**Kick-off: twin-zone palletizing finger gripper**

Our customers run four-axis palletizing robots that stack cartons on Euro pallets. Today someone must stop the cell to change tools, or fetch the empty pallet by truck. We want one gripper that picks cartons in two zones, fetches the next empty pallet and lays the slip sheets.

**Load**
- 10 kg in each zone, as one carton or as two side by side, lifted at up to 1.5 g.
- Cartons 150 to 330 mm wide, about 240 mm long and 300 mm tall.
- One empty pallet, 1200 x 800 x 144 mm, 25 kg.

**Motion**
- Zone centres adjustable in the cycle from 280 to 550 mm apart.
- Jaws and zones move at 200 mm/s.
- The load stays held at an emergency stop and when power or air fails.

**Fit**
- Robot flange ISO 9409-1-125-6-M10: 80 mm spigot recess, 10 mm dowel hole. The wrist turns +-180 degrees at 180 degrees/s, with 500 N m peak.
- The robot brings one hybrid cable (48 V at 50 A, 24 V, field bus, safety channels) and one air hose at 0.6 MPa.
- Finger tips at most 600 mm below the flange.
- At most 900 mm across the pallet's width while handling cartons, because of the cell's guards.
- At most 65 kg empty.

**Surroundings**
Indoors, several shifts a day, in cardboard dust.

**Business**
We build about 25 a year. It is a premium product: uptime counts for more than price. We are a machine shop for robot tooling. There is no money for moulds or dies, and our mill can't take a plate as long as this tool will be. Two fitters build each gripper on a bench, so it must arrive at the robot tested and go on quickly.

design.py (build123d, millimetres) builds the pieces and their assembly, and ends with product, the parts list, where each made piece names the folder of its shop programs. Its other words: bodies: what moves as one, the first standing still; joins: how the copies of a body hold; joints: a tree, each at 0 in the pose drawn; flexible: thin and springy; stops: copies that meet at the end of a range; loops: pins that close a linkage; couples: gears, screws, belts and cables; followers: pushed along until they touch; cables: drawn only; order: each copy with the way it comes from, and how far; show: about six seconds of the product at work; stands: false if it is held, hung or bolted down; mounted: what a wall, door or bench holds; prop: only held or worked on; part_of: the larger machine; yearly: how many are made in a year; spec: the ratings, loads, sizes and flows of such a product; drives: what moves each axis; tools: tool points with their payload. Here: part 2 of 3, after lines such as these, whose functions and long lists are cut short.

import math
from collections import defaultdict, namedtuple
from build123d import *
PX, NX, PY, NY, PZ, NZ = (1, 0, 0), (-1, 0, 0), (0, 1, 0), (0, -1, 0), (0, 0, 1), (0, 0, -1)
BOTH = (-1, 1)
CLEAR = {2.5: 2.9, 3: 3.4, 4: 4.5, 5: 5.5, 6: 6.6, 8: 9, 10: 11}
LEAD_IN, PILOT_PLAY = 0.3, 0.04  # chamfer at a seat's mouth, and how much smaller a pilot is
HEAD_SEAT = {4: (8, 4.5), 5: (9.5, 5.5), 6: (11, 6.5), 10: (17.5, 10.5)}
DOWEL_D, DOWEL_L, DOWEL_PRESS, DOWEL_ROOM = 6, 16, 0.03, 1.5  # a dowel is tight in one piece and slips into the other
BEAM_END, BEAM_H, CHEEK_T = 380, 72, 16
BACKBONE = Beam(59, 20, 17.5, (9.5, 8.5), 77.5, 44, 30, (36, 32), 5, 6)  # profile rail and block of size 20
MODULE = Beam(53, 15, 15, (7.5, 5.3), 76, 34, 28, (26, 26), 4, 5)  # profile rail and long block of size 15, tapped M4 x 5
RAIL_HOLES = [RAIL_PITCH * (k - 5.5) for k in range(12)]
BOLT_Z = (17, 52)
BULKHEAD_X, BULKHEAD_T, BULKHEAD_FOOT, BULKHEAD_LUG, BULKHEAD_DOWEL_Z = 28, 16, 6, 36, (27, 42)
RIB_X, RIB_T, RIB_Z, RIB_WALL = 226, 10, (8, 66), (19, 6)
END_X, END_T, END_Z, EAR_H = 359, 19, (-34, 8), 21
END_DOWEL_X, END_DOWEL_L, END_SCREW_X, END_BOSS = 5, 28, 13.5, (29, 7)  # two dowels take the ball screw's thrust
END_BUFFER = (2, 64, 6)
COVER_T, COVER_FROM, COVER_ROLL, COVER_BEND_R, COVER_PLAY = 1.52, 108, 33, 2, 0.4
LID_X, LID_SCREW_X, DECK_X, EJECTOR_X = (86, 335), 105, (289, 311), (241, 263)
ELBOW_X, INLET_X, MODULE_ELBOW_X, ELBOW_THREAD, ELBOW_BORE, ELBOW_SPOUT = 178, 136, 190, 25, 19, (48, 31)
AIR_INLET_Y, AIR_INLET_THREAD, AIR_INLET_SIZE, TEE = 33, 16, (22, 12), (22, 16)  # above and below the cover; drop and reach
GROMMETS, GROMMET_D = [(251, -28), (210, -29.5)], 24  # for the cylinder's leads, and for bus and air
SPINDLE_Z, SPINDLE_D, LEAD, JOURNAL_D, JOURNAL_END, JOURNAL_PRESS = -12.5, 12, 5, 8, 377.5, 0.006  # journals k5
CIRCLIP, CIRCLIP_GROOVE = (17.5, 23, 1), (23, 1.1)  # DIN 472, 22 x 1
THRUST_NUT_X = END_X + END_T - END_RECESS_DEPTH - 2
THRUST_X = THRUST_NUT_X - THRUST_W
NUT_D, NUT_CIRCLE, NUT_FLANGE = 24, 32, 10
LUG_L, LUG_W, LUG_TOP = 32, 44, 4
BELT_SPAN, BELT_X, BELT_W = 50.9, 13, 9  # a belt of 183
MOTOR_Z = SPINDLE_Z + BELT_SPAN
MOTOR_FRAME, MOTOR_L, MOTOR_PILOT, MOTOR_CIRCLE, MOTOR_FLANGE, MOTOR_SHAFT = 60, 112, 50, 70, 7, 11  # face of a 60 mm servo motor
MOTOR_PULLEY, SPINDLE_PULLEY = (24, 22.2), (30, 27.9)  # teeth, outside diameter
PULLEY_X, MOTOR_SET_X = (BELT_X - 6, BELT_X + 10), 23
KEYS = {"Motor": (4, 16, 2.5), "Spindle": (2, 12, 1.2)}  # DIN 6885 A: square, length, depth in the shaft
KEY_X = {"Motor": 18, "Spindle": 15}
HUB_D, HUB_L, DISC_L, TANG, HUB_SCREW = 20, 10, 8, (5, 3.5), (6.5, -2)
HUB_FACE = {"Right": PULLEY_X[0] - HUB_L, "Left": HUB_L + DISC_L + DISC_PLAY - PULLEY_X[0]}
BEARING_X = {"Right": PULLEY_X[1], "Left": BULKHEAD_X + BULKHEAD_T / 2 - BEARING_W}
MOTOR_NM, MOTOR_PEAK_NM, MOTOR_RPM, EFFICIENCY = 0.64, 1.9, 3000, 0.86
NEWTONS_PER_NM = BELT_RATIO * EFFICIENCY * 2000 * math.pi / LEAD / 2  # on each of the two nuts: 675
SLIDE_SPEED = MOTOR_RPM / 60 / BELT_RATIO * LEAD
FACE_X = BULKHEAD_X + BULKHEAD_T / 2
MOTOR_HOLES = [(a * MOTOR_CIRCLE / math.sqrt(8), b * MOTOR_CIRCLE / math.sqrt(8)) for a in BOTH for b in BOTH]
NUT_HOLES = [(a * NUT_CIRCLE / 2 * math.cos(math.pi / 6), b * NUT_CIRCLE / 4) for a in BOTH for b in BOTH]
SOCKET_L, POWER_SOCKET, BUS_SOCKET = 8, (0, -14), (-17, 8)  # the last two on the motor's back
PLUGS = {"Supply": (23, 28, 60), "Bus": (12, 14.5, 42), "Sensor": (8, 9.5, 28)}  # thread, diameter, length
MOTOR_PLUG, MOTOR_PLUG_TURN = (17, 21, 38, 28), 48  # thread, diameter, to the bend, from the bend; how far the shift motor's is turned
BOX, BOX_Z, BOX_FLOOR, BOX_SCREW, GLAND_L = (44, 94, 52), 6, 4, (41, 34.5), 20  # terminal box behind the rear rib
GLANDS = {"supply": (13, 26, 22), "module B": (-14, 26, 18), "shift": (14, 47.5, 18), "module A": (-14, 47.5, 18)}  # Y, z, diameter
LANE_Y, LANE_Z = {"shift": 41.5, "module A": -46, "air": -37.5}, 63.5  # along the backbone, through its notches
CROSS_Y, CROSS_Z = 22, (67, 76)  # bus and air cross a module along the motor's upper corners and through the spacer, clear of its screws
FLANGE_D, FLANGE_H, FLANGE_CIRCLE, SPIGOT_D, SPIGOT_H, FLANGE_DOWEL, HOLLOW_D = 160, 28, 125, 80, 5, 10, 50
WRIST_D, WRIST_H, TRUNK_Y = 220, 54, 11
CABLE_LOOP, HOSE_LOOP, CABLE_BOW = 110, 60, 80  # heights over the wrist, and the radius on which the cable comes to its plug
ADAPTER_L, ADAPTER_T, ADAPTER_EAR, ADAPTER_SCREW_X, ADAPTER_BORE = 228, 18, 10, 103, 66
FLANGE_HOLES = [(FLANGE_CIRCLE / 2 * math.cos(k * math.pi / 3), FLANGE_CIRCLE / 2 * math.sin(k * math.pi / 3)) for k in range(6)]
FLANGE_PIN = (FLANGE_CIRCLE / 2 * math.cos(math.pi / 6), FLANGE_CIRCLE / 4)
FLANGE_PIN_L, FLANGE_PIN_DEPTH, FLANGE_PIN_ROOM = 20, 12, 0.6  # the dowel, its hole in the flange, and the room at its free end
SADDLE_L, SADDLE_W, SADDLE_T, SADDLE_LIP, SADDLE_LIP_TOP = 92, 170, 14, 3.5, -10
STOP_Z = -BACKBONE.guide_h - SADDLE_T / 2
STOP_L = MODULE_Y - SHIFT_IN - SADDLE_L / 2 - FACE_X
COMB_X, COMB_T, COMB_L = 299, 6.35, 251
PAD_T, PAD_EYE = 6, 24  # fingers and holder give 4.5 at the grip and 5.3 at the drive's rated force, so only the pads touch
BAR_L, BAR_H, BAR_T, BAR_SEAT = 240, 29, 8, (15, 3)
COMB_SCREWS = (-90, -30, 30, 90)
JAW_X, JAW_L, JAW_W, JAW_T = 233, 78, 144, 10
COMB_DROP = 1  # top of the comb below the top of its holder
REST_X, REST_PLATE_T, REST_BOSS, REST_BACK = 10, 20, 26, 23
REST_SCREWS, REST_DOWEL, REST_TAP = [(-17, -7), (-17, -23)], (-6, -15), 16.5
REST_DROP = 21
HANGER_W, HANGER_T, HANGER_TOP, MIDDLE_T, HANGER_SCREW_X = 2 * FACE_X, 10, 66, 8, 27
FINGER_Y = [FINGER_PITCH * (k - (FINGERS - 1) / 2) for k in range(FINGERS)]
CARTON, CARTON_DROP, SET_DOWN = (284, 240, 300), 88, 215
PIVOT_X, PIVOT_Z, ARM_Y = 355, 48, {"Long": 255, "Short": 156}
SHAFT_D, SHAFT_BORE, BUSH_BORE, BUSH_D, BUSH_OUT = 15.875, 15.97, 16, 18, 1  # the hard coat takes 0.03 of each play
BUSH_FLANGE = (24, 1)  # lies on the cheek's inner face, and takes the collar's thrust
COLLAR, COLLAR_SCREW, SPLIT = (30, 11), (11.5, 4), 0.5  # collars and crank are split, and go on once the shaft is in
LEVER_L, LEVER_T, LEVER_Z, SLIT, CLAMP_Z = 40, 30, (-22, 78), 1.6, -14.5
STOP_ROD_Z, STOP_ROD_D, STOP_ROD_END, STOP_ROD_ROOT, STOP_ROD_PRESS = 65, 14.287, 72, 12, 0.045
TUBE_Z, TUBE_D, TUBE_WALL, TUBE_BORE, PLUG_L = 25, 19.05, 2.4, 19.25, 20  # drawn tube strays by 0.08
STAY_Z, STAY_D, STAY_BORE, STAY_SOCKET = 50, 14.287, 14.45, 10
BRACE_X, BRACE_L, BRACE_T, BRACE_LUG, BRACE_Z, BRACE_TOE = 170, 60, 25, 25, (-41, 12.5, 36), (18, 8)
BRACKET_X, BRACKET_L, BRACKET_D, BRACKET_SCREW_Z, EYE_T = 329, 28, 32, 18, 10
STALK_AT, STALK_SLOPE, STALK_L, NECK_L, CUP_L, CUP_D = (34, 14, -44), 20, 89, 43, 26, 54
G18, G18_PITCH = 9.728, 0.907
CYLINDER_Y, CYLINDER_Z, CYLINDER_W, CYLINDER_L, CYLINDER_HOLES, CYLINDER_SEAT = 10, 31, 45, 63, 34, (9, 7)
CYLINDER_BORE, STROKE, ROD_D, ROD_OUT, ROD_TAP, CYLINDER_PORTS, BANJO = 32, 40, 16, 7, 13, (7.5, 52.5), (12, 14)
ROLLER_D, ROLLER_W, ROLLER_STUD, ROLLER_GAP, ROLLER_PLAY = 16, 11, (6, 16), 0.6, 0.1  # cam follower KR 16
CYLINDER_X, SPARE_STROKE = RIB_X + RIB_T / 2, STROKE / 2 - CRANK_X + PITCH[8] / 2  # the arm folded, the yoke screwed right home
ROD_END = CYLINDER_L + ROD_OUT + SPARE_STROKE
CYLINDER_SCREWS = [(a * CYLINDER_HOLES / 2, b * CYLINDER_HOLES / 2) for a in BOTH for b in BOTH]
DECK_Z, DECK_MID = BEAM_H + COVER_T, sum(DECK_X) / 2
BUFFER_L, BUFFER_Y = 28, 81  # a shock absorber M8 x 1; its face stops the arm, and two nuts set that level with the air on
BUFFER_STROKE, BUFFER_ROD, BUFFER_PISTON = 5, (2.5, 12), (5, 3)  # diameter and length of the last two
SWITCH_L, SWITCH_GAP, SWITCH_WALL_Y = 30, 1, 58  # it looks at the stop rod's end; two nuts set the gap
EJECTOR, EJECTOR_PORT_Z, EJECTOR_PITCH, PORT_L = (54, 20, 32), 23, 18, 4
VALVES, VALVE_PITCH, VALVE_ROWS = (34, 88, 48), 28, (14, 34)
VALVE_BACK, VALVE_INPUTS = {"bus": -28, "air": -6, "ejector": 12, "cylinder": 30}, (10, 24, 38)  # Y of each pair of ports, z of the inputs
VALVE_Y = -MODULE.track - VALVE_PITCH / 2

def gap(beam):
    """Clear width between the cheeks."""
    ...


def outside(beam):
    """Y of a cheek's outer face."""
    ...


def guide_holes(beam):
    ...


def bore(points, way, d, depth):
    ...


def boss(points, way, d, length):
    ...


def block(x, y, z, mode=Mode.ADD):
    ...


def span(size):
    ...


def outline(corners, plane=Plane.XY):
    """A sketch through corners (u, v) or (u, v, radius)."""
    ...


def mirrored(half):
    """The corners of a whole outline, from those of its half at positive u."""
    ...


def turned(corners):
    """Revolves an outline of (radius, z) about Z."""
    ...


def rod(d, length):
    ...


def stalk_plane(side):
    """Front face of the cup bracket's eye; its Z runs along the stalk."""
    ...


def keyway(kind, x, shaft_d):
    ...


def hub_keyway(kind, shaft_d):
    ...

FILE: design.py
def make_spindle_pulley():
    """Stands between the coupling's hub and the bearing's inner ring."""
    (start, end), d = PULLEY_X, SPINDLE_PULLEY[1]
    with BuildPart() as pulley:
        boss([(start, 0, 0)], PX, d, 12)
        boss([(start, 0, 0), (BELT_X + 5, 0, 0)], PX, d + 4, 1)
        boss([(start, 0, 0)], PX, SPINDLE_D, end - start)
        bore([(end, 0, 0)], PX, JOURNAL_D, end - start)
        hub_keyway("Spindle", JOURNAL_D)
    return pulley.part


def make_coupling_hub():
    (y, z), (width, height) = HUB_SCREW, TANG
    with BuildPart() as hub:
        boss([(-height, 0, 0)], PX, HUB_D, HUB_L + height)
        for s in BOTH:
            block((-height, 0), (s * width / 2, s * HUB_D), span(HUB_D), Mode.SUBTRACT)
        bore([(HUB_L, 0, 0)], PX, JOURNAL_D, HUB_L + height)
        block((0, HUB_L), (0, HUB_D), span(2 * SPLIT), Mode.SUBTRACT)
        bore([(HUB_L / 2, y, HUB_D / 2)], PZ, 2.5, HUB_D)
        bore([(HUB_L / 2, y, 0)], PZ, CLEAR[2.5], HUB_D / 2)
        bore([(HUB_L / 2, y, z)], PZ, 4.8, HUB_D / 2)
    return hub.part


def make_coupling_disc():
    width, depth = TANG[0], TANG[1] + 0.1
    with BuildPart() as disc:
        boss([(0, 0, 0)], NX, HUB_D, DISC_L)
        block((-depth, 0), span(width), span(HUB_D), Mode.SUBTRACT)
        block((-DISC_L, depth - DISC_L), span(HUB_D), span(width), Mode.SUBTRACT)
    return disc.part


def make_motor_pulley():
    """Has no flange at its free end, so that the belt slides on."""
    d = MOTOR_PULLEY[1]
    with BuildPart() as pulley:
        boss([(BELT_X - 5, 0, 0)], PX, d, 10)
        boss([(BELT_X + 5, 0, 0)], PX, d + 4, 1)
        boss([(BELT_X + 6, 0, 0)], PX, 20, 8)
        bore([(BELT_X - 6, 0, 0)], NX, MOTOR_SHAFT, 20)
        hub_keyway("Motor", MOTOR_SHAFT)
        bore([(MOTOR_SET_X, 0, 10)], PZ, 4, 10)
    return pulley.part


def make_belt():
    low, high = SPINDLE_PULLEY[1] / 2, MOTOR_PULLEY[1] / 2
    lean = math.asin((low - high) / BELT_SPAN)
    with BuildPart() as belt:
        for back, mode in ((1.4, Mode.ADD), (0, Mode.SUBTRACT)):
            a = ((low + back) * math.cos(lean), (low + back) * math.sin(lean))
            b = ((high + back) * math.cos(lean), BELT_SPAN + (high + back) * math.sin(lean))
            with BuildSketch(Plane.YZ):
                with BuildLine():
                    Line(a, b)
                    ThreePointArc(b, (0, BELT_SPAN + high + back), (-b[0], b[1]))
                    Line((-b[0], b[1]), (-a[0], a[1]))
                    ThreePointArc((-a[0], a[1]), (0, -low - back), a)
                make_face()
            extrude(amount=BELT_W / 2, both=True, mode=mode)
    return belt.part


def make_motor():
    with BuildPart() as motor:
        extrude(outline(mirrored([(MOTOR_FRAME / 2, v, 3) for v in span(MOTOR_FRAME)]), Plane.YZ), MOTOR_FLANGE, dir=PX)
        bore([(0, y, z) for y, z in MOTOR_HOLES], NX, 4, MOTOR_FLANGE)  # M4
        with BuildSketch(Plane.YZ.offset(MOTOR_FLANGE)):
            Rectangle(MOTOR_FRAME, MOTOR_FRAME)
            with Locations(*[(1.1 * y, 1.1 * z) for y, z in MOTOR_HOLES]):
                Circle(8.5, mode=Mode.SUBTRACT)
        extrude(amount=MOTOR_L - MOTOR_FLANGE)
        boss([(MOTOR_L, *POWER_SOCKET)], PX, MOTOR_PLUG[0], SOCKET_L)
        boss([(MOTOR_L, *BUS_SOCKET)], PX, PLUGS["Bus"][0], SOCKET_L)
        boss([(0, 0, 0)], NX, MOTOR_PILOT - PILOT_PLAY, 3)
        bore([(-3, 0, 0)], NX, MOTOR_SHAFT + 0.1, 80)
    return motor.part


def make_motor_shaft():
    with BuildPart() as shaft:
        boss([(BELT_X - 5 - FACE_X, 0, 0)], PX, MOTOR_SHAFT, 104.9)
        keyway("Motor", KEY_X["Motor"] - FACE_X, MOTOR_SHAFT)
    return shaft.part


def make_motor_screw():
    with BuildPart() as screw:
        add(Pos(0, 0, 0.8) * make_cap_screw(4, 25))
        boss([(0, 0, 0)], PZ, 9, 0.8)
    return screw.part


def make_plug(m, d, length):
    r, nut = d / 2, min(0.35 * length + 4, length - 2)
    with BuildPart() as plug:
        turned([(m / 2, 0), (r, 0), (r, nut), (r - 1, nut), (r - 1, max(0.8 * length, nut + 1)), (0.6 * r, length), (0, length), (0, SOCKET_L + 1), (m / 2, SOCKET_L + 1)])
    return plug.part


def make_motor_plug():
    m, d, bend, reach = MOTOR_PLUG
    with BuildPart() as plug:
        boss([(0, 0, 0)], PZ, d, 18)
        boss([(0, 0, 0)], PZ, d - 3, bend + 9)
        boss([(0, 0, bend)], PX, d - 5, reach)
        bore([(0, 0, 0)], NZ, m, SOCKET_L + 1)
    return plug.part


def make_distributor():
    """Its floor lies on the rib, and its glands look through the rib's window."""
    depth, width, height = BOX
    with BuildPart() as box:
        block((-depth, 0), span(width), (BOX_Z, BOX_Z + height))
        fillet(box.edges().filter_by(Axis.X), 4)
        for y, z, d in GLANDS.values():
            boss([(0, y, z)], PX, d, GLAND_L)
        holes = [(-depth, s * BOX_SCREW[0], BOX_SCREW[1]) for s in BOTH]
        bore(holes, NX, CLEAR[4], depth)
        bore(holes, NX, HEAD_SEAT[4][0], depth - BOX_FLOOR)
    return box.part


def make_stop_buffer():
    with BuildPart() as buffer:
        with BuildSketch():
            RegularPolygon(5, 6, major_radius=False)
        extrude(amount=STOP_L - 8)
        boss([(0, 0, STOP_L - 8)], PZ, 10, 8)
        boss([(0, 0, 0)], NZ, 6, 10)
    return buffer.part


def make_wrist_housing():
    with BuildPart() as housing:
        turned([(50.1, 0), (WRIST_D / 2, 0, 5), (WRIST_D / 2, WRIST_H, 2), (0, WRIST_H), (0, WRIST_H - 3), (60.1, WRIST_H - 3), (60.1, WRIST_H - 14.1), (50.1, WRIST_H - 14.1)])
        boss([(0, s * TRUNK_Y, WRIST_H) for s in BOTH], PZ, 19, 6)  # where the arm's cable and hose leave it
    return housing.part


def make_wrist_flange():
    top = FLANGE_H + WRIST_H - 4
    with BuildPart() as flange:
        turned([(HOLLOW_D / 2, 0), (FLANGE_D / 2, 0), (FLANGE_D / 2, FLANGE_H - 0.1), (50, FLANGE_H - 0.1), (50, top - 10), (60, top - 10), (60, top), (HOLLOW_D / 2, top, 6)])
        bore([(0, 0, 0)], NZ, SPIGOT_D, SPIGOT_H + 1)
        bore([(x, y, 0) for x, y in FLANGE_HOLES], NZ, 10, 18)
        bore([(*FLANGE_PIN, 0)], NZ, FLANGE_DOWEL, FLANGE_PIN_DEPTH)  # H7
    return flange.part


def elbow_body(spout_d):
    reach, height = ELBOW_SPOUT
    with BuildSketch() as foot:
        RegularPolygon(20, 8, rotation=22.5)
    extrude(foot.sketch, 9)
    boss([(0, 0, 0)], PZ, 30, height)
    with BuildSketch(Plane.XY.offset(height - 15)) as head:
        RectangleRounded(36, 34, 6)
    extrude(head.sketch, 30)
    for s in BOTH:
        bore([(0, s * 17, height)], (0, s, 0), 12, 2)
    boss([(0, 0, height)], PX, 30, reach - SOCKET_L)
    boss([(0, 0, height)], PX, spout_d, reach)
    boss([(0, 0, 0)], NZ, ELBOW_THREAD, 9)


def make_elbow():
    reach, height = ELBOW_SPOUT
    with BuildPart() as elbow:
        elbow_body(ELBOW_BORE + 4)
        bore([(0, 0, -9)], NZ, ELBOW_BORE, height + 19)
        bore([(reach, 0, height)], PX, ELBOW_BORE, reach)
    return elbow.part


def make_supply_socket():
    with BuildPart() as socket:
        elbow_body(PLUGS["Supply"][0])
    return socket.part


def make_air_inlet():
    above, below = AIR_INLET_SIZE
    with BuildPart() as inlet:
        hexagon(19, 0, 6)
        boss([(0, 0, 0)], PZ, 15, above)
        boss([(0, 0, 0)], NZ, AIR_INLET_THREAD, below)
        bore([(0, 0, above)], PZ, 8, above + below)
        bore([(0, 0, -below)], NZ, G18, 8)
    return inlet.part


def make_air_tee():
    drop, reach = TEE
    with BuildPart() as tee:
        boss([(0, 0, 0)], PZ, G18, 6)
        boss([(0, 0, 0)], NZ, 12, drop)
        boss([(-reach, 0, -drop)], PX, 13, 2 * reach)
        bore([(0, 0, 6)], PZ, 5, drop + 6)
        bore([(reach, 0, -drop)], PX, 6, 2 * reach)
    return tee.part


def make_grommet():
    r = GROMMET_D / 2
    with BuildPart() as grommet:
        turned([(r - 2, -2), (r, -2), (r + 1.5, -0.8), (r + 1.5, 0), (r, 0), (r, COVER_T), (r + 3, COVER_T), (r + 3, COVER_T + 2), (r - 2, COVER_T + 2)])
    return grommet.part


VALVE_PORTS = [(k * VALVE_PITCH, z) for k in (-1, 0, 1) for z in VALVE_ROWS]


def make_valve_block():
    """Six exhaust throttles at its front; bus in and out and six push-in ports at its back; three inputs at its side."""
    length, width, height = VALVES
    with BuildPart() as valves:
        block(span(length), span(width), (0, height))
        for s in BOTH:
            block((length / 2 - 5, length / 2), (s * VALVE_PITCH / 2 - 1, s * VALVE_PITCH / 2 + 1), (0, height), Mode.SUBTRACT)
        with BuildSketch(Plane.YZ.offset(length / 2)):
            with Locations(*VALVE_PORTS):
                RegularPolygon(9.5, 6)
        extrude(amount=6)
        boss([(length / 2, y, z) for y, z in VALVE_PORTS], PX, 13, 14)
        bore([(length / 2 + 14, y, z) for y, z in VALVE_PORTS], PX, 7, 6)
        for use, y in VALVE_BACK.items():
            boss([(-length / 2, y, z) for z in VALVE_ROWS], NX, *((PLUGS["Bus"][0], SOCKET_L) if use == "bus" else (11, PORT_L)))
        boss([(0, width / 2, z) for z in VALVE_INPUTS], PY, PLUGS["Sensor"][0], SOCKET_L)
        bore([(x - DECK_MID, s * VALVE_PITCH / 2, height) for x in DECK_X for s in BOTH], PZ, CLEAR[4], height)
    return valves.part


def make_ejector():
    length, width, height = EJECTOR
    with BuildPart() as ejector:
        block(span(length), span(width), (0, height))
        chamfer(ejector.edges().filter_by(Axis.X), 1.5)
        boss([(k * EJECTOR_PITCH, -width / 2 - PORT_L, EJECTOR_PORT_Z) for k in (-1, 0, 1)], PY, 9, width + 2 * PORT_L)
        bore([(x - sum(EJECTOR_X) / 2, 0, height) for x in EJECTOR_X], PZ, CLEAR[4], height)
        bore([(length / 2, 0, EJECTOR_PORT_Z)], PX, G18, 8)
    return ejector.part


def make_silencer():
    with BuildPart() as silencer:
        turned([(0, -6), (G18 / 2, -6), (G18 / 2, 0), (8.5, 0), (8.5, 20, 3), (0, 20)])
    return silencer.part


def make_switch():
    with BuildPart() as switch:
        boss([(0, 0, 0)], NZ, 8, SWITCH_L)
    return switch.part


def make_buffer():
    (rod_d, rod_l), (piston_d, piston_l) = BUFFER_ROD, BUFFER_PISTON
    with BuildPart() as buffer:
        boss([(0, 0, 0)], NZ, 8, BUFFER_L)
        bore([(0, 0, 0)], PZ, rod_d + 0.1, rod_l)
        bore([(0, 0, BUFFER_STROKE - rod_l)], PZ, piston_d + 0.1, BUFFER_STROKE + piston_l)
    return buffer.part


def make_buffer_rod():
    with BuildPart() as plunger:
        boss([(0, 0, 0)], NZ, *BUFFER_ROD)
        boss([(0, 0, -BUFFER_ROD[1])], NZ, *BUFFER_PISTON)
    return plunger.part


PISTON_AT, PISTON_T, TRANSMITTER = 5, 8, (55, 5, 8)


def make_cylinder_barrel():
    with BuildPart() as barrel:
        extrude(outline(mirrored([(CYLINDER_W / 2, v, 3) for v in span(CYLINDER_W)]), Plane.YZ), CYLINDER_L, dir=PX)
        boss([(x, -CYLINDER_W / 2, 0) for x in CYLINDER_PORTS], NY, *BANJO)
        block((PISTON_AT, TRANSMITTER[0]), (CYLINDER_W / 2, CYLINDER_W / 2 + TRANSMITTER[1]), span(TRANSMITTER[2]))  # reads the piston's place
        bore([(PISTON_AT, 0, 0)], NX, CYLINDER_BORE, STROKE + PISTON_T)
        bore([(CYLINDER_L, 0, 0)], PX, ROD_D + 0.1, CYLINDER_L / 2)
        holes = [(CYLINDER_L, y, z) for y, z in CYLINDER_SCREWS]
        bore(holes, PX, CLEAR[5], CYLINDER_L)
        bore(holes, PX, *CYLINDER_SEAT)
    return barrel.part


def make_piston_rod():
    start = PISTON_AT + SPARE_STROKE
    with BuildPart() as piston:
        boss([(start, 0, 0)], PX, CYLINDER_BORE - 0.1, PISTON_T)
        boss([(start, 0, 0)], PX, ROD_D, ROD_END - start)
        bore([(ROD_END, 0, 0)], PX, 8, ROD_TAP)
    return piston.part


def make_cam_roller():
    """Roller and stud as one."""
    with BuildPart() as roller:
        boss([(0, 0, ROLLER_GAP)], PZ, ROLLER_D, ROLLER_W)
        boss([(0, 0, 0)], PZ, 12, ROLLER_GAP)
        boss([(0, 0, 0)], NZ, *ROLLER_STUD)
        hexagon(4, ROLLER_GAP + ROLLER_W, -3, Mode.SUBTRACT)
    return roller.part


def make_bush():
    d, t = BUSH_FLANGE
    with BuildPart() as bush:
        turned([(BUSH_BORE / 2, -CHEEK_T - BUSH_OUT), (BUSH_D / 2 + 0.025, -CHEEK_T - BUSH_OUT), (BUSH_D / 2 + 0.025, 0), (d / 2, 0), (d / 2, t), (BUSH_BORE / 2, t)])
    return bush.part


def collar_half(side):
    (d, width), (x, z) = COLLAR, COLLAR_SCREW
    with BuildPart() as collar:
        boss([(0, -width / 2, 0)], PY, d, width)
        bore([(0, width / 2, 0)], PY, SHAFT_BORE, width)
        block(span(d), span(width), (side * SPLIT, -side * d), Mode.SUBTRACT)
        bore([(s * x, 0, d / 2) for s in BOTH], PZ, CLEAR[4] if side > 0 else 4, d)
        if side > 0:
            bore([(s * x, 0, z) for s in BOTH], NZ, 7.5, d)
    return collar.part


def make_stalk():
    with BuildPart() as stalk:
        turned([(2, -30), (4, -30), (4, -22), (6, -22), (6, STALK_L - 5), (15, STALK_L - 5), (15, STALK_L), (G18 / 2, STALK_L), (G18 / 2, STALK_L + 7), (2, STALK_L + 7)])
        with BuildSketch():
            RegularPolygon(12, 6, major_radius=False)
            Circle(2, mode=Mode.SUBTRACT)
        extrude(amount=24)
    return stalk.part

def make_cup_neck():
    with BuildPart() as neck:
        turned([(G18 / 2, 0), (14, 0, 2), (14, NECK_L - 10, 2), (9, NECK_L - 4), (9, NECK_L), (G18 / 2, NECK_L), (G18 / 2, NECK_L + 7), (2, NECK_L + 7), (2, 9), (G18 / 2, 9)])
    return neck.part


def make_cup():
    r = CUP_D / 2
    with BuildPart() as cup:
        turned([(G18 / 2, 0), (13, 0, 2), (13, 7), (19, 11, 1), (14, 15, 1), (r, CUP_L - 3), (r, CUP_L), (r - 1.5, CUP_L), (10, CUP_L - 6), (2, CUP_L - 6), (2, 9), (G18 / 2, 9)])
    return cup.part


def make_carton():
    with BuildPart() as carton:
        Box(*CARTON, align=(Align.MIN, Align.CENTER, Align.MAX))
        fillet(carton.edges(), 4)
        block((4, CARTON[0] - 4), span(CARTON[1] - 8), (4 - CARTON[2], -4), Mode.SUBTRACT)
    return carton.part


# ---- Standard parts. Screws, studs and thin nuts in metal go in with medium thread locker.
SOCKET = {2.5: 2, 3: 2.5, 4: 3, 5: 4, 6: 5, 8: 6, 10: 8}
CAP_HEAD = {2.5: 4.5, 4: 7, 5: 8.5, 6: 10, 8: 13, 10: 16}
BUTTON_HEAD = {3: (5.7, 1.65, 2), 4: (7.6, 2.2, 2.5), 6: (10.5, 3.3, 4), 8: (14, 4.4, 5)}


def hexagon(across_flats, z, height, mode=Mode.ADD):
    with BuildSketch(Plane.XY.offset(z)) as sketch:
        RegularPolygon(across_flats / 2, 6, major_radius=False)
    extrude(sketch.sketch, height, mode=mode)


def shank(m, length):
    tip = min(0.12 * m, 0.6)
    return [(0, -length), (m / 2 - tip, -length), (m / 2, tip - length), (m / 2, 0)]


def make_cap_screw(m, length):
    r = CAP_HEAD[m] / 2
    with BuildPart() as screw:
        turned(shank(m, length) + [(r, 0), (r, 0.9 * m), (0.9 * r, m), (0, m)])
        hexagon(SOCKET[m], m, -0.55 * m, Mode.SUBTRACT)
    return screw.part


def make_button_screw(m, length):
    d, h, key = BUTTON_HEAD[m]
    with BuildPart() as screw:
        turned(shank(m, length) + [(d / 2, 0), (d / 2, 0.15 * h), (0.45 * d, 0.4 * h), (0.2 * d, h), (0, h)])
        hexagon(key, h, -0.6 * h, Mode.SUBTRACT)
    return screw.part


def make_set_screw(m, length):
    with BuildPart() as screw:
        turned(shank(m, length) + [(0, 0)])
        hexagon(m / 2, 0, -2.3, Mode.SUBTRACT)
    return screw.part


def make_nut(m, across_flats, height):
    with BuildPart() as nut:
        hexagon(across_flats, 0, height)
        flat, corner = across_flats / 2, across_flats / math.sqrt(3)
        edge = 0.8 * (corner - flat)
        corners = [(m / 2, 0), (flat, 0), (corner, edge), (corner, height - edge), (flat, height), (m / 2, height)]
        revolve(outline(corners, Plane.XZ), Axis.Z, mode=Mode.INTERSECT)
    return nut.part


def make_nylon_nut(m, across_flats, height, overall):
    with BuildPart() as nut:
        add(make_nut(m, across_flats, height))
        turned([(m / 2, height), (0.47 * across_flats, height), (0.4 * across_flats, overall), (m / 2, overall)])
    return nut.part


def make_ring(inner, outer, height):
    """A washer, a sleeve, a bearing's ring or a spring pin."""
    with BuildPart() as ring:
        turned([(inner / 2, 0), (outer / 2, 0), (outer / 2, height), (inner / 2, height)])
    return ring.part


def make_circlip():
    inner, outer, thickness = CIRCLIP
    with BuildPart() as clip:
        with BuildSketch():
            Circle(outer / 2)
            Circle(inner / 2, mode=Mode.SUBTRACT)
            with PolarLocations(inner / 2, 2, 65, 100):
                Circle(2)
                Circle(1, mode=Mode.SUBTRACT)
            with Locations((0, outer / 2)):
                Rectangle(4.5, outer, mode=Mode.SUBTRACT)
        extrude(amount=thickness)
    return clip.part


def make_dowel(d, length):
    with BuildPart() as dowel:
        rod(d, length)
    return dowel.part


# ---- Where every copy stands, on which body, and in which order it is fitted
PLACES, BODIES = defaultdict(list), defaultdict(list)
JOINS, JOINTS, STOPS, LOOPS, COUPLES, FOLLOWERS, DRIVES, CABLES = [], [], [], [], [], [], [], []
POWER, AIR = "dark grey rubber", "#56606c plastic"  # cables and hoses


def at(point, way=PZ):
    return Location(Plane(point, z_dir=way))


def about_z(side):
    """A half turn for what stands at the other end, or on the other side."""
    return Rot(0, 0, 0 if side > 0 else 180)


class Unit:
    """A frame with its body and its list of assembly steps."""

    def __init__(self, frame, body, steps=None):
        self.frame, self.body, self.steps = frame, body, [] if steps is None else steps

    def part(self, place=Location(), body=None, aside=False):
        return Unit(self.frame * place, body or self.body, None if aside else self.steps)

    def point(self, p):
        return [round(v, 4) for v in (self.frame * Pos(*p)).position]

    def way(self, w):
        return [round(b - a, 4) for a, b in zip(self.point((0, 0, 0)), self.point(w))]

    def add(self, piece, place=Location(), body=None):
        PLACES[piece].append(self.frame * place)
        name = f"{piece}-{len(PLACES[piece])}"
        BODIES[body or self.body].append(name)
        return name

    def first(self, piece, place=Location(), body=None):
        name = self.add(piece, place, body)
        self.steps.append({"put": [name]})
        return name

    def step(self, names, way, travel, **more):
        self.steps.append({"put": list(names), "from": self.way(way), "travel": travel, **more})

    def fit(self, piece, place, way, travel, body=None):
        name = self.add(piece, place, body)
        self.step([name], way, travel)
        return name

    def insert(self, piece, points, way, travel=70):
        """Screws, nuts or pins that go in along their own axes."""
        names = [self.add(piece, at(p, way)) for p in points]
        self.step(names, way, travel)
        return names

    def take(self, group, name, way, travel):
        self.steps.append({"group": name, "steps": group.steps})
        self.step(["@" + name], way, travel)

    def slip(self, group, name, *moves):
        self.steps.append({"group": name, "steps": group.steps})
        self.steps.append({"put": ["@" + name], "path": [self.way(m) for m in moves]})

    def joint(self, name, kind, moves, point, axis, **more):
        JOINTS.append({"name": name, "type": kind, "on": self.body, "moves": moves, "at": self.point(point), "axis": self.way(axis), **more})


def cable(d, finish, *stations):
    """Stations are (unit, point, direction), each in its unit's frame."""
    CABLES.append({"d": d, "finish": finish, "through": [[u.body, u.point(p), u.way(w)] for u, p, w in stations]})


def ahead(point, way, length):
    return tuple(p + length * w for p, w in zip(point, way))


def arriving(station):
    unit, point, way = station
    return unit, point, tuple(-w for w in way)


def fit_plug(unit, kind, point, way):
    """Screws a plug onto its socket. Gives the station at which its lead leaves."""
    unit.insert(f"{kind} plug", [point], way, SOCKET_L + 4)
    return unit, ahead(point, way, PLUGS[kind][2]), way


def fit_motor_plug(unit, turn):
    _, _, bend, reach = MOTOR_PLUG
    socket = (FACE_X + MOTOR_L, POWER_SOCKET[0], MOTOR_Z + POWER_SOCKET[1])
    way = (0, math.sin(math.radians(turn)), math.cos(math.radians(turn)))
    unit.fit("Motor plug", Location(Plane(socket, x_dir=way, z_dir=PX)), PX, SOCKET_L + 4)
    return unit, ahead(ahead(socket, PX, bend), way, reach), way


MOTOR_BUS = (FACE_X + MOTOR_L, BUS_SOCKET[0], MOTOR_Z + BUS_SOCKET[1])


def wire_backbone(unit, motor):
    """From the supply socket to the distributor, and from there and from the air tee to the shift motor and both elbows."""
    gland = {name: (unit, (GLAND_L - RIB_X - RIB_T / 2, y, z), PX) for name, (y, z, _) in GLANDS.items()}
    tee = {s: (unit, (s * TEE[1] - INLET_X, -AIR_INLET_Y, BEAM_H - AIR_INLET_SIZE[1] - TEE[0]), (s, 0, 0)) for s in BOTH}

    def lane(name, *xs):
        return [(unit, (x, LANE_Y[name], LANE_Z), PX) for x in xs]

    def elbow(side, y):
        return [(unit, (side * ELBOW_X, y, z), PZ) for z in (BEAM_H - 6, BEAM_H + 12)]

    cable(12, POWER, gland["supply"], (unit, (-INLET_X - 38, 7, 26), (1, -0.3, 0)), (unit, (-INLET_X, 0, BEAM_H - 8), PZ))
    cable(9, POWER, gland["shift"], *lane("shift", -110, 0, 158), arriving(motor))
    cable(9, POWER, gland["module B"], *elbow(-1, 3.5))
    cable(9, POWER, gland["module A"], (unit, (-INLET_X, LANE_Y["module A"], 50), PX), *lane("module A", -FACE_X, FACE_X),
          (unit, (140, -45, 24), (1, 0, -0.2)), (unit, (172, -25, 30), (0.45, 0.8, 0.5)), *elbow(1, -3.5))
    cable(6, AIR, tee[-1], *elbow(-1, -5.5))
    cable(6, AIR, tee[1], *lane("air", -FACE_X, FACE_X), (unit, (140, -35, 36), PX), (unit, (166, -14, 40), (0.3, 1, 0.25)), *elbow(1, 5.5))


def wire_wrist(wrist, tool, plug):
    """The arm's cable and hose stand in a loop over the wrist, and swing round its axis with the tool."""
    top, roof = FLANGE_H + WRIST_H + 6, BEAM_H + ADAPTER_T + FLANGE_H + WRIST_H
    x, y, z = ahead(plug[1], (0, 1, 1), CABLE_BOW)
    cable(14, POWER, (wrist, (0, TRUNK_Y, top), PZ), (tool, (x / 2, (y + TRUNK_Y) / 2, roof + CABLE_LOOP), (-1, 1.2, 0)), (tool, (x, y, z), NZ), arriving(plug))
    cable(8, AIR, (wrist, (0, -TRUNK_Y, top), PZ), (tool, (-INLET_X / 2, -AIR_INLET_Y / 2, roof + HOSE_LOOP), (-1, -0.2, 0)),
          (tool, (-INLET_X, -AIR_INLET_Y, BEAM_H + AIR_INLET_SIZE[0]), NZ))


def valve_port(module, side, use, row):
    """Leaving a valve block at its back."""
    return module, (side * (DECK_MID - VALVES[0] / 2 - (use != "bus") * PORT_L), VALVE_Y + VALVE_BACK[use], DECK_Z + VALVE_ROWS[row]), (-side, 0, 0)


def wire_module(backbone, module, side, motor, bus):
    """The feed runs to the motor; bus and air go on to the valve block at +X, and from that to the other."""
    reach, height = ELBOW_SPOUT
    mouth = (MODULE_ELBOW_X - reach, 0, DECK_Z + height)
    end = backbone.part(about_z(-side))
    cable(16, "black plastic", (end, (ELBOW_X + reach, 0, BEAM_H + height), PX), (end, (ELBOW_X + reach + 52, -56, BEAM_H + 16), (0, -1, -0.5)),
          (module, (mouth[0] - 50, 72, mouth[2] + 44), (0, -1, -1)), (module, mouth, PX))
    cable(9, POWER, motor, (module, (motor[1][0], 0, DECK_Z + 12), PZ))
    plugs = {(s, row): fit_plug(module, "Bus", *valve_port(module, s, "bus", row)[1:]) for s, row in ((1, 0), (1, 1), (-1, 0))}
    module.insert("Bus cap", [valve_port(module, -1, "bus", 1)[1]], PX, SOCKET_L + 4)
    x, y = GROMMETS[1]

    def grommet(s, u, v, way):
        return module, (s * (x + u), y + v, BEAM_H), way

    def to_valve(s, u, v, port):
        """Up through the grommet, and in a bow to a valve block."""
        _, (_, py, pz), _ = port
        return [grommet(s, u, v, PZ), (module, (s * (x + u - 2), (y + v + py) / 2, max(pz, BEAM_H + 20) + 2), NY), arriving(port)]

    def back(stations):
        return [arriving(s) for s in reversed(stations)]

    def across(lane):
        low, high = CROSS_Z
        return [(module, (u, lane * CROSS_Y, z), NX) for u, z in ((FACE_X + MOTOR_L, low), (LID_X[0] - 4, low), (FACE_X, high), (-FACE_X, high), (-LID_X[0] - 4, low - 4))]

    inlet = (MODULE_ELBOW_X + 5.5, -2.5)
    cable(6, POWER, bus, *to_valve(1, 0, 6, plugs[1, 1]))
    cable(6, POWER, *back(to_valve(1, -6, -1, plugs[1, 0])), (module, (x - 26, y - 3, 52), NX), *across(-1), (module, (26 - x, y, 50), NX), *to_valve(-1, -4, 0, plugs[-1, 0]))
    cable(6, AIR, (module, (*inlet, DECK_Z + 12), NZ), (module, (*inlet, BEAM_H - 8), NZ), (module, (x - 6, -19, 43), (0.5, -1, 0)), *to_valve(1, 3, -6, valve_port(module, 1, "air", 0)))
    cable(6, AIR, *back(to_valve(1, 6.5, 0.5, valve_port(module, 1, "air", 1))), (module, (x + 4, -6, 34), PY), (module, (x - 18, 24, 44), (-1, 0.2, 0.5)), *across(1),
          (module, (40 - x, 0, 44), (-1, -1, -0.1)), *to_valve(-1, 4, 0, valve_port(module, -1, "air", 0)))


def wire_arm(module, arm, side, kind):
    x, y = GROMMETS[0]
    for row, along, u in zip((1, 0), CYLINDER_PORTS, (x - 5, x + 5)):
        banjo = (side * (CYLINDER_X + along), CYLINDER_Y - CYLINDER_W / 2 - BANJO[1] + 5, CYLINDER_Z + BANJO[0] / 2)
        cable(4, AIR, valve_port(module, side, "cylinder", row), (module, (side * u, y - 3, BEAM_H), NZ), (module, banjo, NZ))
    middle, z, face = sum(EJECTOR_X) / 2, DECK_Z + EJECTOR_PORT_Z, EJECTOR[1] / 2 + PORT_L
    for row, u in ((1, middle), (0, middle - EJECTOR_PITCH)):
        cable(4, AIR, valve_port(module, side, "ejector", row), (module, (side * (RIB_X + 6), y, DECK_Z + VALVE_ROWS[row]), PY), (module, (side * u, MODULE.track - face, z), PY))
    piston, vacuum, folded = (arriving(fit_plug(module, "Sensor", (side * DECK_MID, VALVE_Y + VALVES[1] / 2, DECK_Z + h), PY)) for h in VALVE_INPUTS)
    transmitter = (side * (x - 6), CYLINDER_Y + (CYLINDER_W + TRANSMITTER[1]) / 2, CYLINDER_Z + TRANSMITTER[2] / 2)
    cable(3, POWER, (module, transmitter, PZ), (module, ahead(transmitter, PZ, 12), PZ), (module, (side * (x - 6), 20, 60), NY),
          (module, (side * (x - 2), -8, 60), NY), (module, (side * x, y + 6, BEAM_H), PZ), (module, (side * (x + 12), -4, DECK_Z + 13), (side * 0.5, 1, 0)),
          (module, (side * (DECK_MID - 14), 20, DECK_Z + 10), (side, 0, 0)), piston)
    cable(3, POWER, (module, (side * (middle + EJECTOR_PITCH), MODULE.track - face, z), NY), vacuum)
    cable(3, POWER, (module, (side * PIVOT_X, STOP_ROD_END - SWITCH_GAP - SWITCH_L, PIVOT_Z + STOP_ROD_Z), NY),
          (module, (side * (PIVOT_X + DECK_MID) / 2, 23, DECK_Z + VALVE_INPUTS[2]), (-side, 0, 0)), folded)
    # The cup's hose is tied on top of the stop rod, which only comes nearer to the ejector as the arm swings, and along the stay, above the rest plate.
    stalk = arm.part(Pos(BRACKET_X, 0, TUBE_Z) * Location(stalk_plane(-side)))
    inboard, top = side * (BRACE_T / 2 + 4), STOP_ROD_Z + STOP_ROD_D / 2 + 2.5
    cable(4, "black rubber", (module, (side * middle, MODULE.track + face, z), PY), (arm, (0, side * (ARM_Y[kind] - 112), top), (0, -side, 0)),
          (arm, (LEVER_L / 2, side * (LEVER_T / 2 + 7), top), (1, -side * 0.5, -0.5)), (arm, (LEVER_L + 10, inboard, STAY_Z), PX), (arm, (BRACE_X, inboard, STAY_Z), PX),
          (arm, (BRACKET_X - 70, side * 6, TUBE_Z - 16), (1, -side * 0.5, -0.2)), (stalk, (0, 0, -30), PZ))


def on_spindle(x):
    return at((x, 0, SPINDLE_Z), PX)


def fit_frame(unit, beam, kind, size, axis):
    """Cheeks, dowelled bulkheads, ribs and rails; both bulkheads, then each rib, are screwed fast before the next plate goes in. Gives the cheeks by side."""
    cheek, out = "Arched cheek" if beam is BACKBONE else "Module cheek", outside(beam)

    def screw_bulkheads(s):
        side = unit.part(about_z(s))
        if beam is MODULE:
            side.fit("Hanger", Pos(0, out + HANGER_T / 2, 0), PY, 30)
        length, head = (35, out + HANGER_T) if beam is MODULE else (20, out - HEAD_SEAT[6][1])
        side.insert(f"Cap screw M6x{length}", [(a * BULKHEAD_X, head, z) for a in BOTH for z in BOLT_Z], PY)

    def screw_rib(s, end):
        unit.insert("Cap screw M5x20", [(end * RIB_X, s * (out - HEAD_SEAT[5][1]), z) for z in BOLT_Z], (0, s, 0))

    cheeks = {-1: unit.first(cheek, Pos(0, -beam.track, 0))}
    for s in BOTH:
        plate = unit.part(about_z(s), aside=True)
        bulkhead = plate.first(f"{kind} bulkhead", Pos(BULKHEAD_X, 0, 0))
        for a in BOTH:
            dowels = plate.insert("Dowel 6x16", [(BULKHEAD_X, a * (gap(beam) - DOWEL_L) / 2, z) for z in BULKHEAD_DOWEL_Z], (0, a, 0), 20)
            JOINS.extend([dowel, bulkhead, "press"] for dowel in dowels)
        if beam is BACKBONE:
            plate.insert("Stop buffer", [(FACE_X, 0, STOP_Z)], PX, 20)
        unit.take(plate, f"{axis} bulkhead {s:+}", PY, 120)
    screw_bulkheads(-1)
    for s in BOTH:
        unit.fit(f"{kind} rib", Pos(s * RIB_X, 0, 0), PY, 120)
        screw_rib(-1, s)
    cheeks[1] = unit.fit(cheek, Pos(0, beam.track, 0) * about_z(-1), PY, 40)
    screw_bulkheads(1)
    for s in BOTH:
        screw_rib(1, s)
    # The dowels bring both rail seats into one plane. The first rail is set to a straight-edge, the second is drawn up behind a carriage.
    for s in BOTH:
        side = unit.part(about_z(s))
        side.fit(f"Rail {size}", Pos(0, beam.track, 0), NZ, 50)
        side.insert(f"Cap screw M{beam.screw}x16", [(x, beam.track, beam.rail_seat[1] - beam.rail_h) for x in RAIL_HOLES], NZ)
    if beam is BACKBONE:
        back = -RIB_X - RIB_T / 2
        unit.fit("Distributor", Pos(back, 0, 0), NX, BEAM_END - RIB_X + GLAND_L)
        unit.insert("Cap screw M4x12", [(back - BOX_FLOOR, s * BOX_SCREW[0], BOX_SCREW[1]) for s in BOTH], NX)
    return cheeks


def coupling_hub(side):
    """Where the hub on the right-hand or the left-hand screw stands, and its clamp screw."""
    face = HUB_FACE["Right" if side > 0 else "Left"]
    hub = about_z(side) * Pos(face, 0, SPINDLE_Z) * Rot(0 if side > 0 else 90, 0, 0)
    return hub, [(HUB_L / 2, *HUB_SCREW)]


def fit_spindle(unit, s, kind, axis, slide):
    """A ball screw takes its bearings and end plate on the bench, and slides in as one. Gives screw, nut, buffer and the right hub."""
    hand, spindle, hub = "Right" if s > 0 else "Left", axis + " spindle", None
    bench = unit.part(about_z(s), aside=True)
    screw = bench.add(f"{hand} ball screw", Pos(0, 0, SPINDLE_Z), spindle)
    nut = slide.add(f"{hand} ball nut", Pos(LUG_L / 2, 0, SPINDLE_Z))
    bench.steps.append({"put": [screw, nut]})
    floating = bench.add("Bearing outer ring", on_spindle(BEARING_X[hand])), bench.add("Bearing inner ring", on_spindle(BEARING_X[hand]), spindle)
    bench.step(floating, NX, 40)
    if s > 0:
        bench.fit("Spindle key", Pos(KEY_X["Spindle"], 0, SPINDLE_Z - JOURNAL_D / 2 + KEYS["Spindle"][2]), NZ, 10, spindle)
    else:
        coupling = Unit(unit.frame, spindle, bench.steps)
        place, head = coupling_hub(-1)
        JOINS.append([coupling.fit("Coupling hub", place, PX, 20), screw, "clamp"])
        coupling.part(place).insert("Cap screw M2.5x8", head, NZ, 20)
        coupling.fit("Coupling disc", Pos(HUB_FACE["Right"], 0, SPINDLE_Z), PX, 20)
        hub = coupling.fit("Coupling hub", coupling_hub(1)[0], PX, 20)
    plate = bench.part(aside=True)
    end = plate.first(f"{kind} end", Pos(END_X, 0, 0))
    fixed = plate.add("Thrust outer ring", on_spindle(THRUST_X)), plate.add("Thrust inner ring", on_spindle(THRUST_X), spindle)
    plate.step(fixed, NX, 20)
    circlip = plate.fit("Circlip 22", on_spindle(THRUST_X - CIRCLIP[2]), NX, 10)
    buffer = plate.fit("End buffer", Location(Plane((END_X, 0, END_Z[0] + END_BUFFER[2] / 2), x_dir=PY, z_dir=NX)), NX, 10)
    bench.take(plate, f"{axis} end {s:+}", PX, 40)
    bench.part(body=spindle).insert("Lock nut M8", [(THRUST_NUT_X, 0, SPINDLE_Z)], PX, 30)
    JOINS.extend([[floating[1], screw, "press"], [fixed[1], screw, "press"], [fixed[0], end, "press"], [circlip, end, "snap"], [buffer, end, "glue"]])
    unit.take(bench, f"{axis} screw {s:+}", (s, 0, 0), BEAM_END + 20)
    return screw, nut, buffer, hub


def fit_drive(unit, axis):
    """The motor, then belt and spindle pulley together; the motor's screws are tightened last, with the belt drawn taut."""
    spindle, rotor, face = axis + " spindle", axis + " rotor", Pos(FACE_X, 0, MOTOR_Z)
    drive = unit.part(body=rotor, aside=True)
    motor = drive.add("Servo motor", face, unit.body), drive.add("Motor shaft", face)
    drive.steps.append({"put": list(motor)})
    drive.fit("Motor key", Pos(KEY_X["Motor"], 0, MOTOR_Z - MOTOR_SHAFT / 2 + KEYS["Motor"][2]), NZ, 10)
    small = drive.fit("Motor pulley", Pos(0, 0, MOTOR_Z), NX, 30)
    drive.insert("Set screw M4x5", [(MOTOR_SET_X, 0, MOTOR_Z + MOTOR_SHAFT / 2 + 5)], PZ, 15)
    unit.slip(drive, axis + " motor", (30, 0, 0), (0, 0, 80))
    loop = unit.part(aside=True)
    large = loop.first("Spindle pulley", Pos(0, 0, SPINDLE_Z), spindle)
    belt = loop.add("Toothed belt", Pos(BELT_X, 0, SPINDLE_Z))
    loop.steps.append({"put": [belt], "in_place": "wound"})
    unit.slip(loop, axis + " belt", (HUB_FACE["Right"] - PULLEY_X[1] - 0.5, 0, 0), (0, 0, -100))
    unit.insert("Motor screw", [(FACE_X - BULKHEAD_T, y, MOTOR_Z + z) for y, z in MOTOR_HOLES], NX, 30)
    unit.joint(spindle, "hinge", spindle, (0, 0, SPINDLE_Z), PX)
    unit.joint(rotor, "hinge", rotor, (FACE_X, 0, MOTOR_Z), PX)
    DRIVES.append({"joint": axis, "by": list(motor), "rated": round(MOTOR_NM * NEWTONS_PER_NM), "peak": round(MOTOR_PEAK_NM * NEWTONS_PER_NM), "speed": SLIDE_SPEED, "brake": True})
    return {"follows": rotor, "drive": spindle, "between": [small, large], "belt": belt}


def fit_beam(unit, beam, axis, carriage, stand, bodies, travel):
    """Frame, drive and the two carriages of one long-stroke axis. Gives its carriages and cheeks, each by side."""
    kind, size = ("Backbone", 20) if beam is BACKBONE else ("Module", 15)
    spindle, carriages, screws, nuts = axis + " spindle", {}, {}, {}
    cheeks = fit_frame(unit, beam, kind, size, axis)
    for s in (1, -1):
        end = unit.part(about_z(s))
        slide = end.part(Pos(stand, 0, 0), bodies[s])
        slide.step([slide.add(f"Guide block {size}", Pos(0, a * beam.track, 0)) for a in BOTH], PX, BEAM_END + beam.guide_l - stand)
        carriages[s] = slide.fit(carriage, Location(), NZ, 60)
        thickness, length = (SADDLE_T, 14) if beam is BACKBONE else (JAW_T, 10)
        heads = HEAD_SEAT[beam.screw][1] - beam.guide_h - thickness
        slide.insert(f"Cap screw M{beam.screw}x{length}", [(x, a * beam.track + y, heads) for a in BOTH for x, y in guide_holes(beam)], NZ)
        screws[s], nuts[s], buffer, hub = fit_spindle(unit, s, kind, axis, slide)
        dowels = end.insert("Dowel 6x28", [(END_X + END_DOWEL_X, a * beam.track, END_DOWEL_L - EAR_H) for a in BOTH], NZ, 40)
        JOINS.extend([dowel, cheeks[s * a], "press"] for dowel, a in zip(dowels, BOTH))
        end.insert("Cap screw M5x30", [(END_X + END_SCREW_X, a * beam.track, -EAR_H) for a in BOTH], NZ)
        slide.insert("Cap screw M4x16", [(LUG_L / 2 + NUT_FLANGE, y, SPINDLE_Z + z) for y, z in NUT_HOLES], PX, 30)
        end.joint(axis if s > 0 else axis + " opposite", "slide", bodies[s], (stand, 0, SPINDLE_Z), PX, range=travel)
        if s > 0:
            belt = fit_drive(unit, axis)
            STOPS.append({"joint": axis, "at": travel[1], "between": [carriages[s], buffer]})
    place, head = coupling_hub(1)
    unit.part(place, spindle).insert("Cap screw M2.5x8", head, NZ, 30)  # with both carriages equally far from the middle
    JOINS.append([hub, screws[1], "clamp"])
    COUPLES.extend([
        {"follows": spindle, "drive": axis, "ratio": -360 / LEAD, "between": [screws[1], nuts[1]], "unit": True},
        {"follows": axis + " opposite", "drive": spindle, "ratio": -LEAD / 360, "between": [nuts[-1], screws[-1]], "unit": True},
        belt,
    ])
    return carriages, cheeks


def fit_elbow(cover, x, z, heading, piece="Conduit elbow"):
    cover.fit(piece, Pos(x, 0, z) * Rot(0, 0, heading), PZ, 20)
    cover.insert("Lock nut M25", [(x, 0, z - COVER_T)], NZ, 20)


def fit_comb(holder, name, pad_sides):
    """Comb, pads and clamp bar on a holder, whose face is X = 0 and whose top is z = 0."""
    upright = Location(Plane((0, 0, -COMB_DROP), x_dir=PY, z_dir=PX))
    comb = holder.part(upright, aside=True)
    plate = comb.first("Comb")
    for s in pad_sides:
        pads = [comb.add("Finger pad", Pos(y, -COMB_L, COMB_T if s > 0 else -PAD_T)) for y in FINGER_Y]
        comb.step(pads, (0, 0, s), 10)
        JOINS.extend([pad, plate, "glue"] for pad in pads)
    holder.take(comb, name, NZ, 60)
    holder.fit("Clamp bar", upright * Pos(0, -BAR_H / 2, COMB_T), NZ, 300)
    holder.insert("Button screw M8x25", [(COMB_T + BAR_T - BAR_SEAT[1], y, -COMB_DROP - BAR_H / 2) for y in COMB_SCREWS], PX, 30)
    return plate


def fit_rest(jaw, name, s, kind):
    """Rest plate and bar on the end of a comb holder."""
    out, end = (0, s, 0), s * BAR_L / 2
    rest = jaw.part(aside=True)
    plate = rest.first("Rest plate", Pos(0, end + s * REST_PLATE_T / 2, 0))
    bar = rest.fit(f"{kind} rest bar", at((REST_X, end, -REST_DROP), out), out, 30)
    dowel = rest.fit("Dowel 6x16", at((REST_DOWEL[0], end - s * DOWEL_L / 2, REST_DOWEL[1]), out), (0, -s, 0), 20)
    JOINS.extend([[bar, plate, "press"], [dowel, plate, "press"]])
    jaw.take(rest, name, out, 20)
    jaw.insert("Button screw M6x35", [(x, end + s * REST_PLATE_T, z) for x, z in REST_SCREWS], out, 45)
    return bar
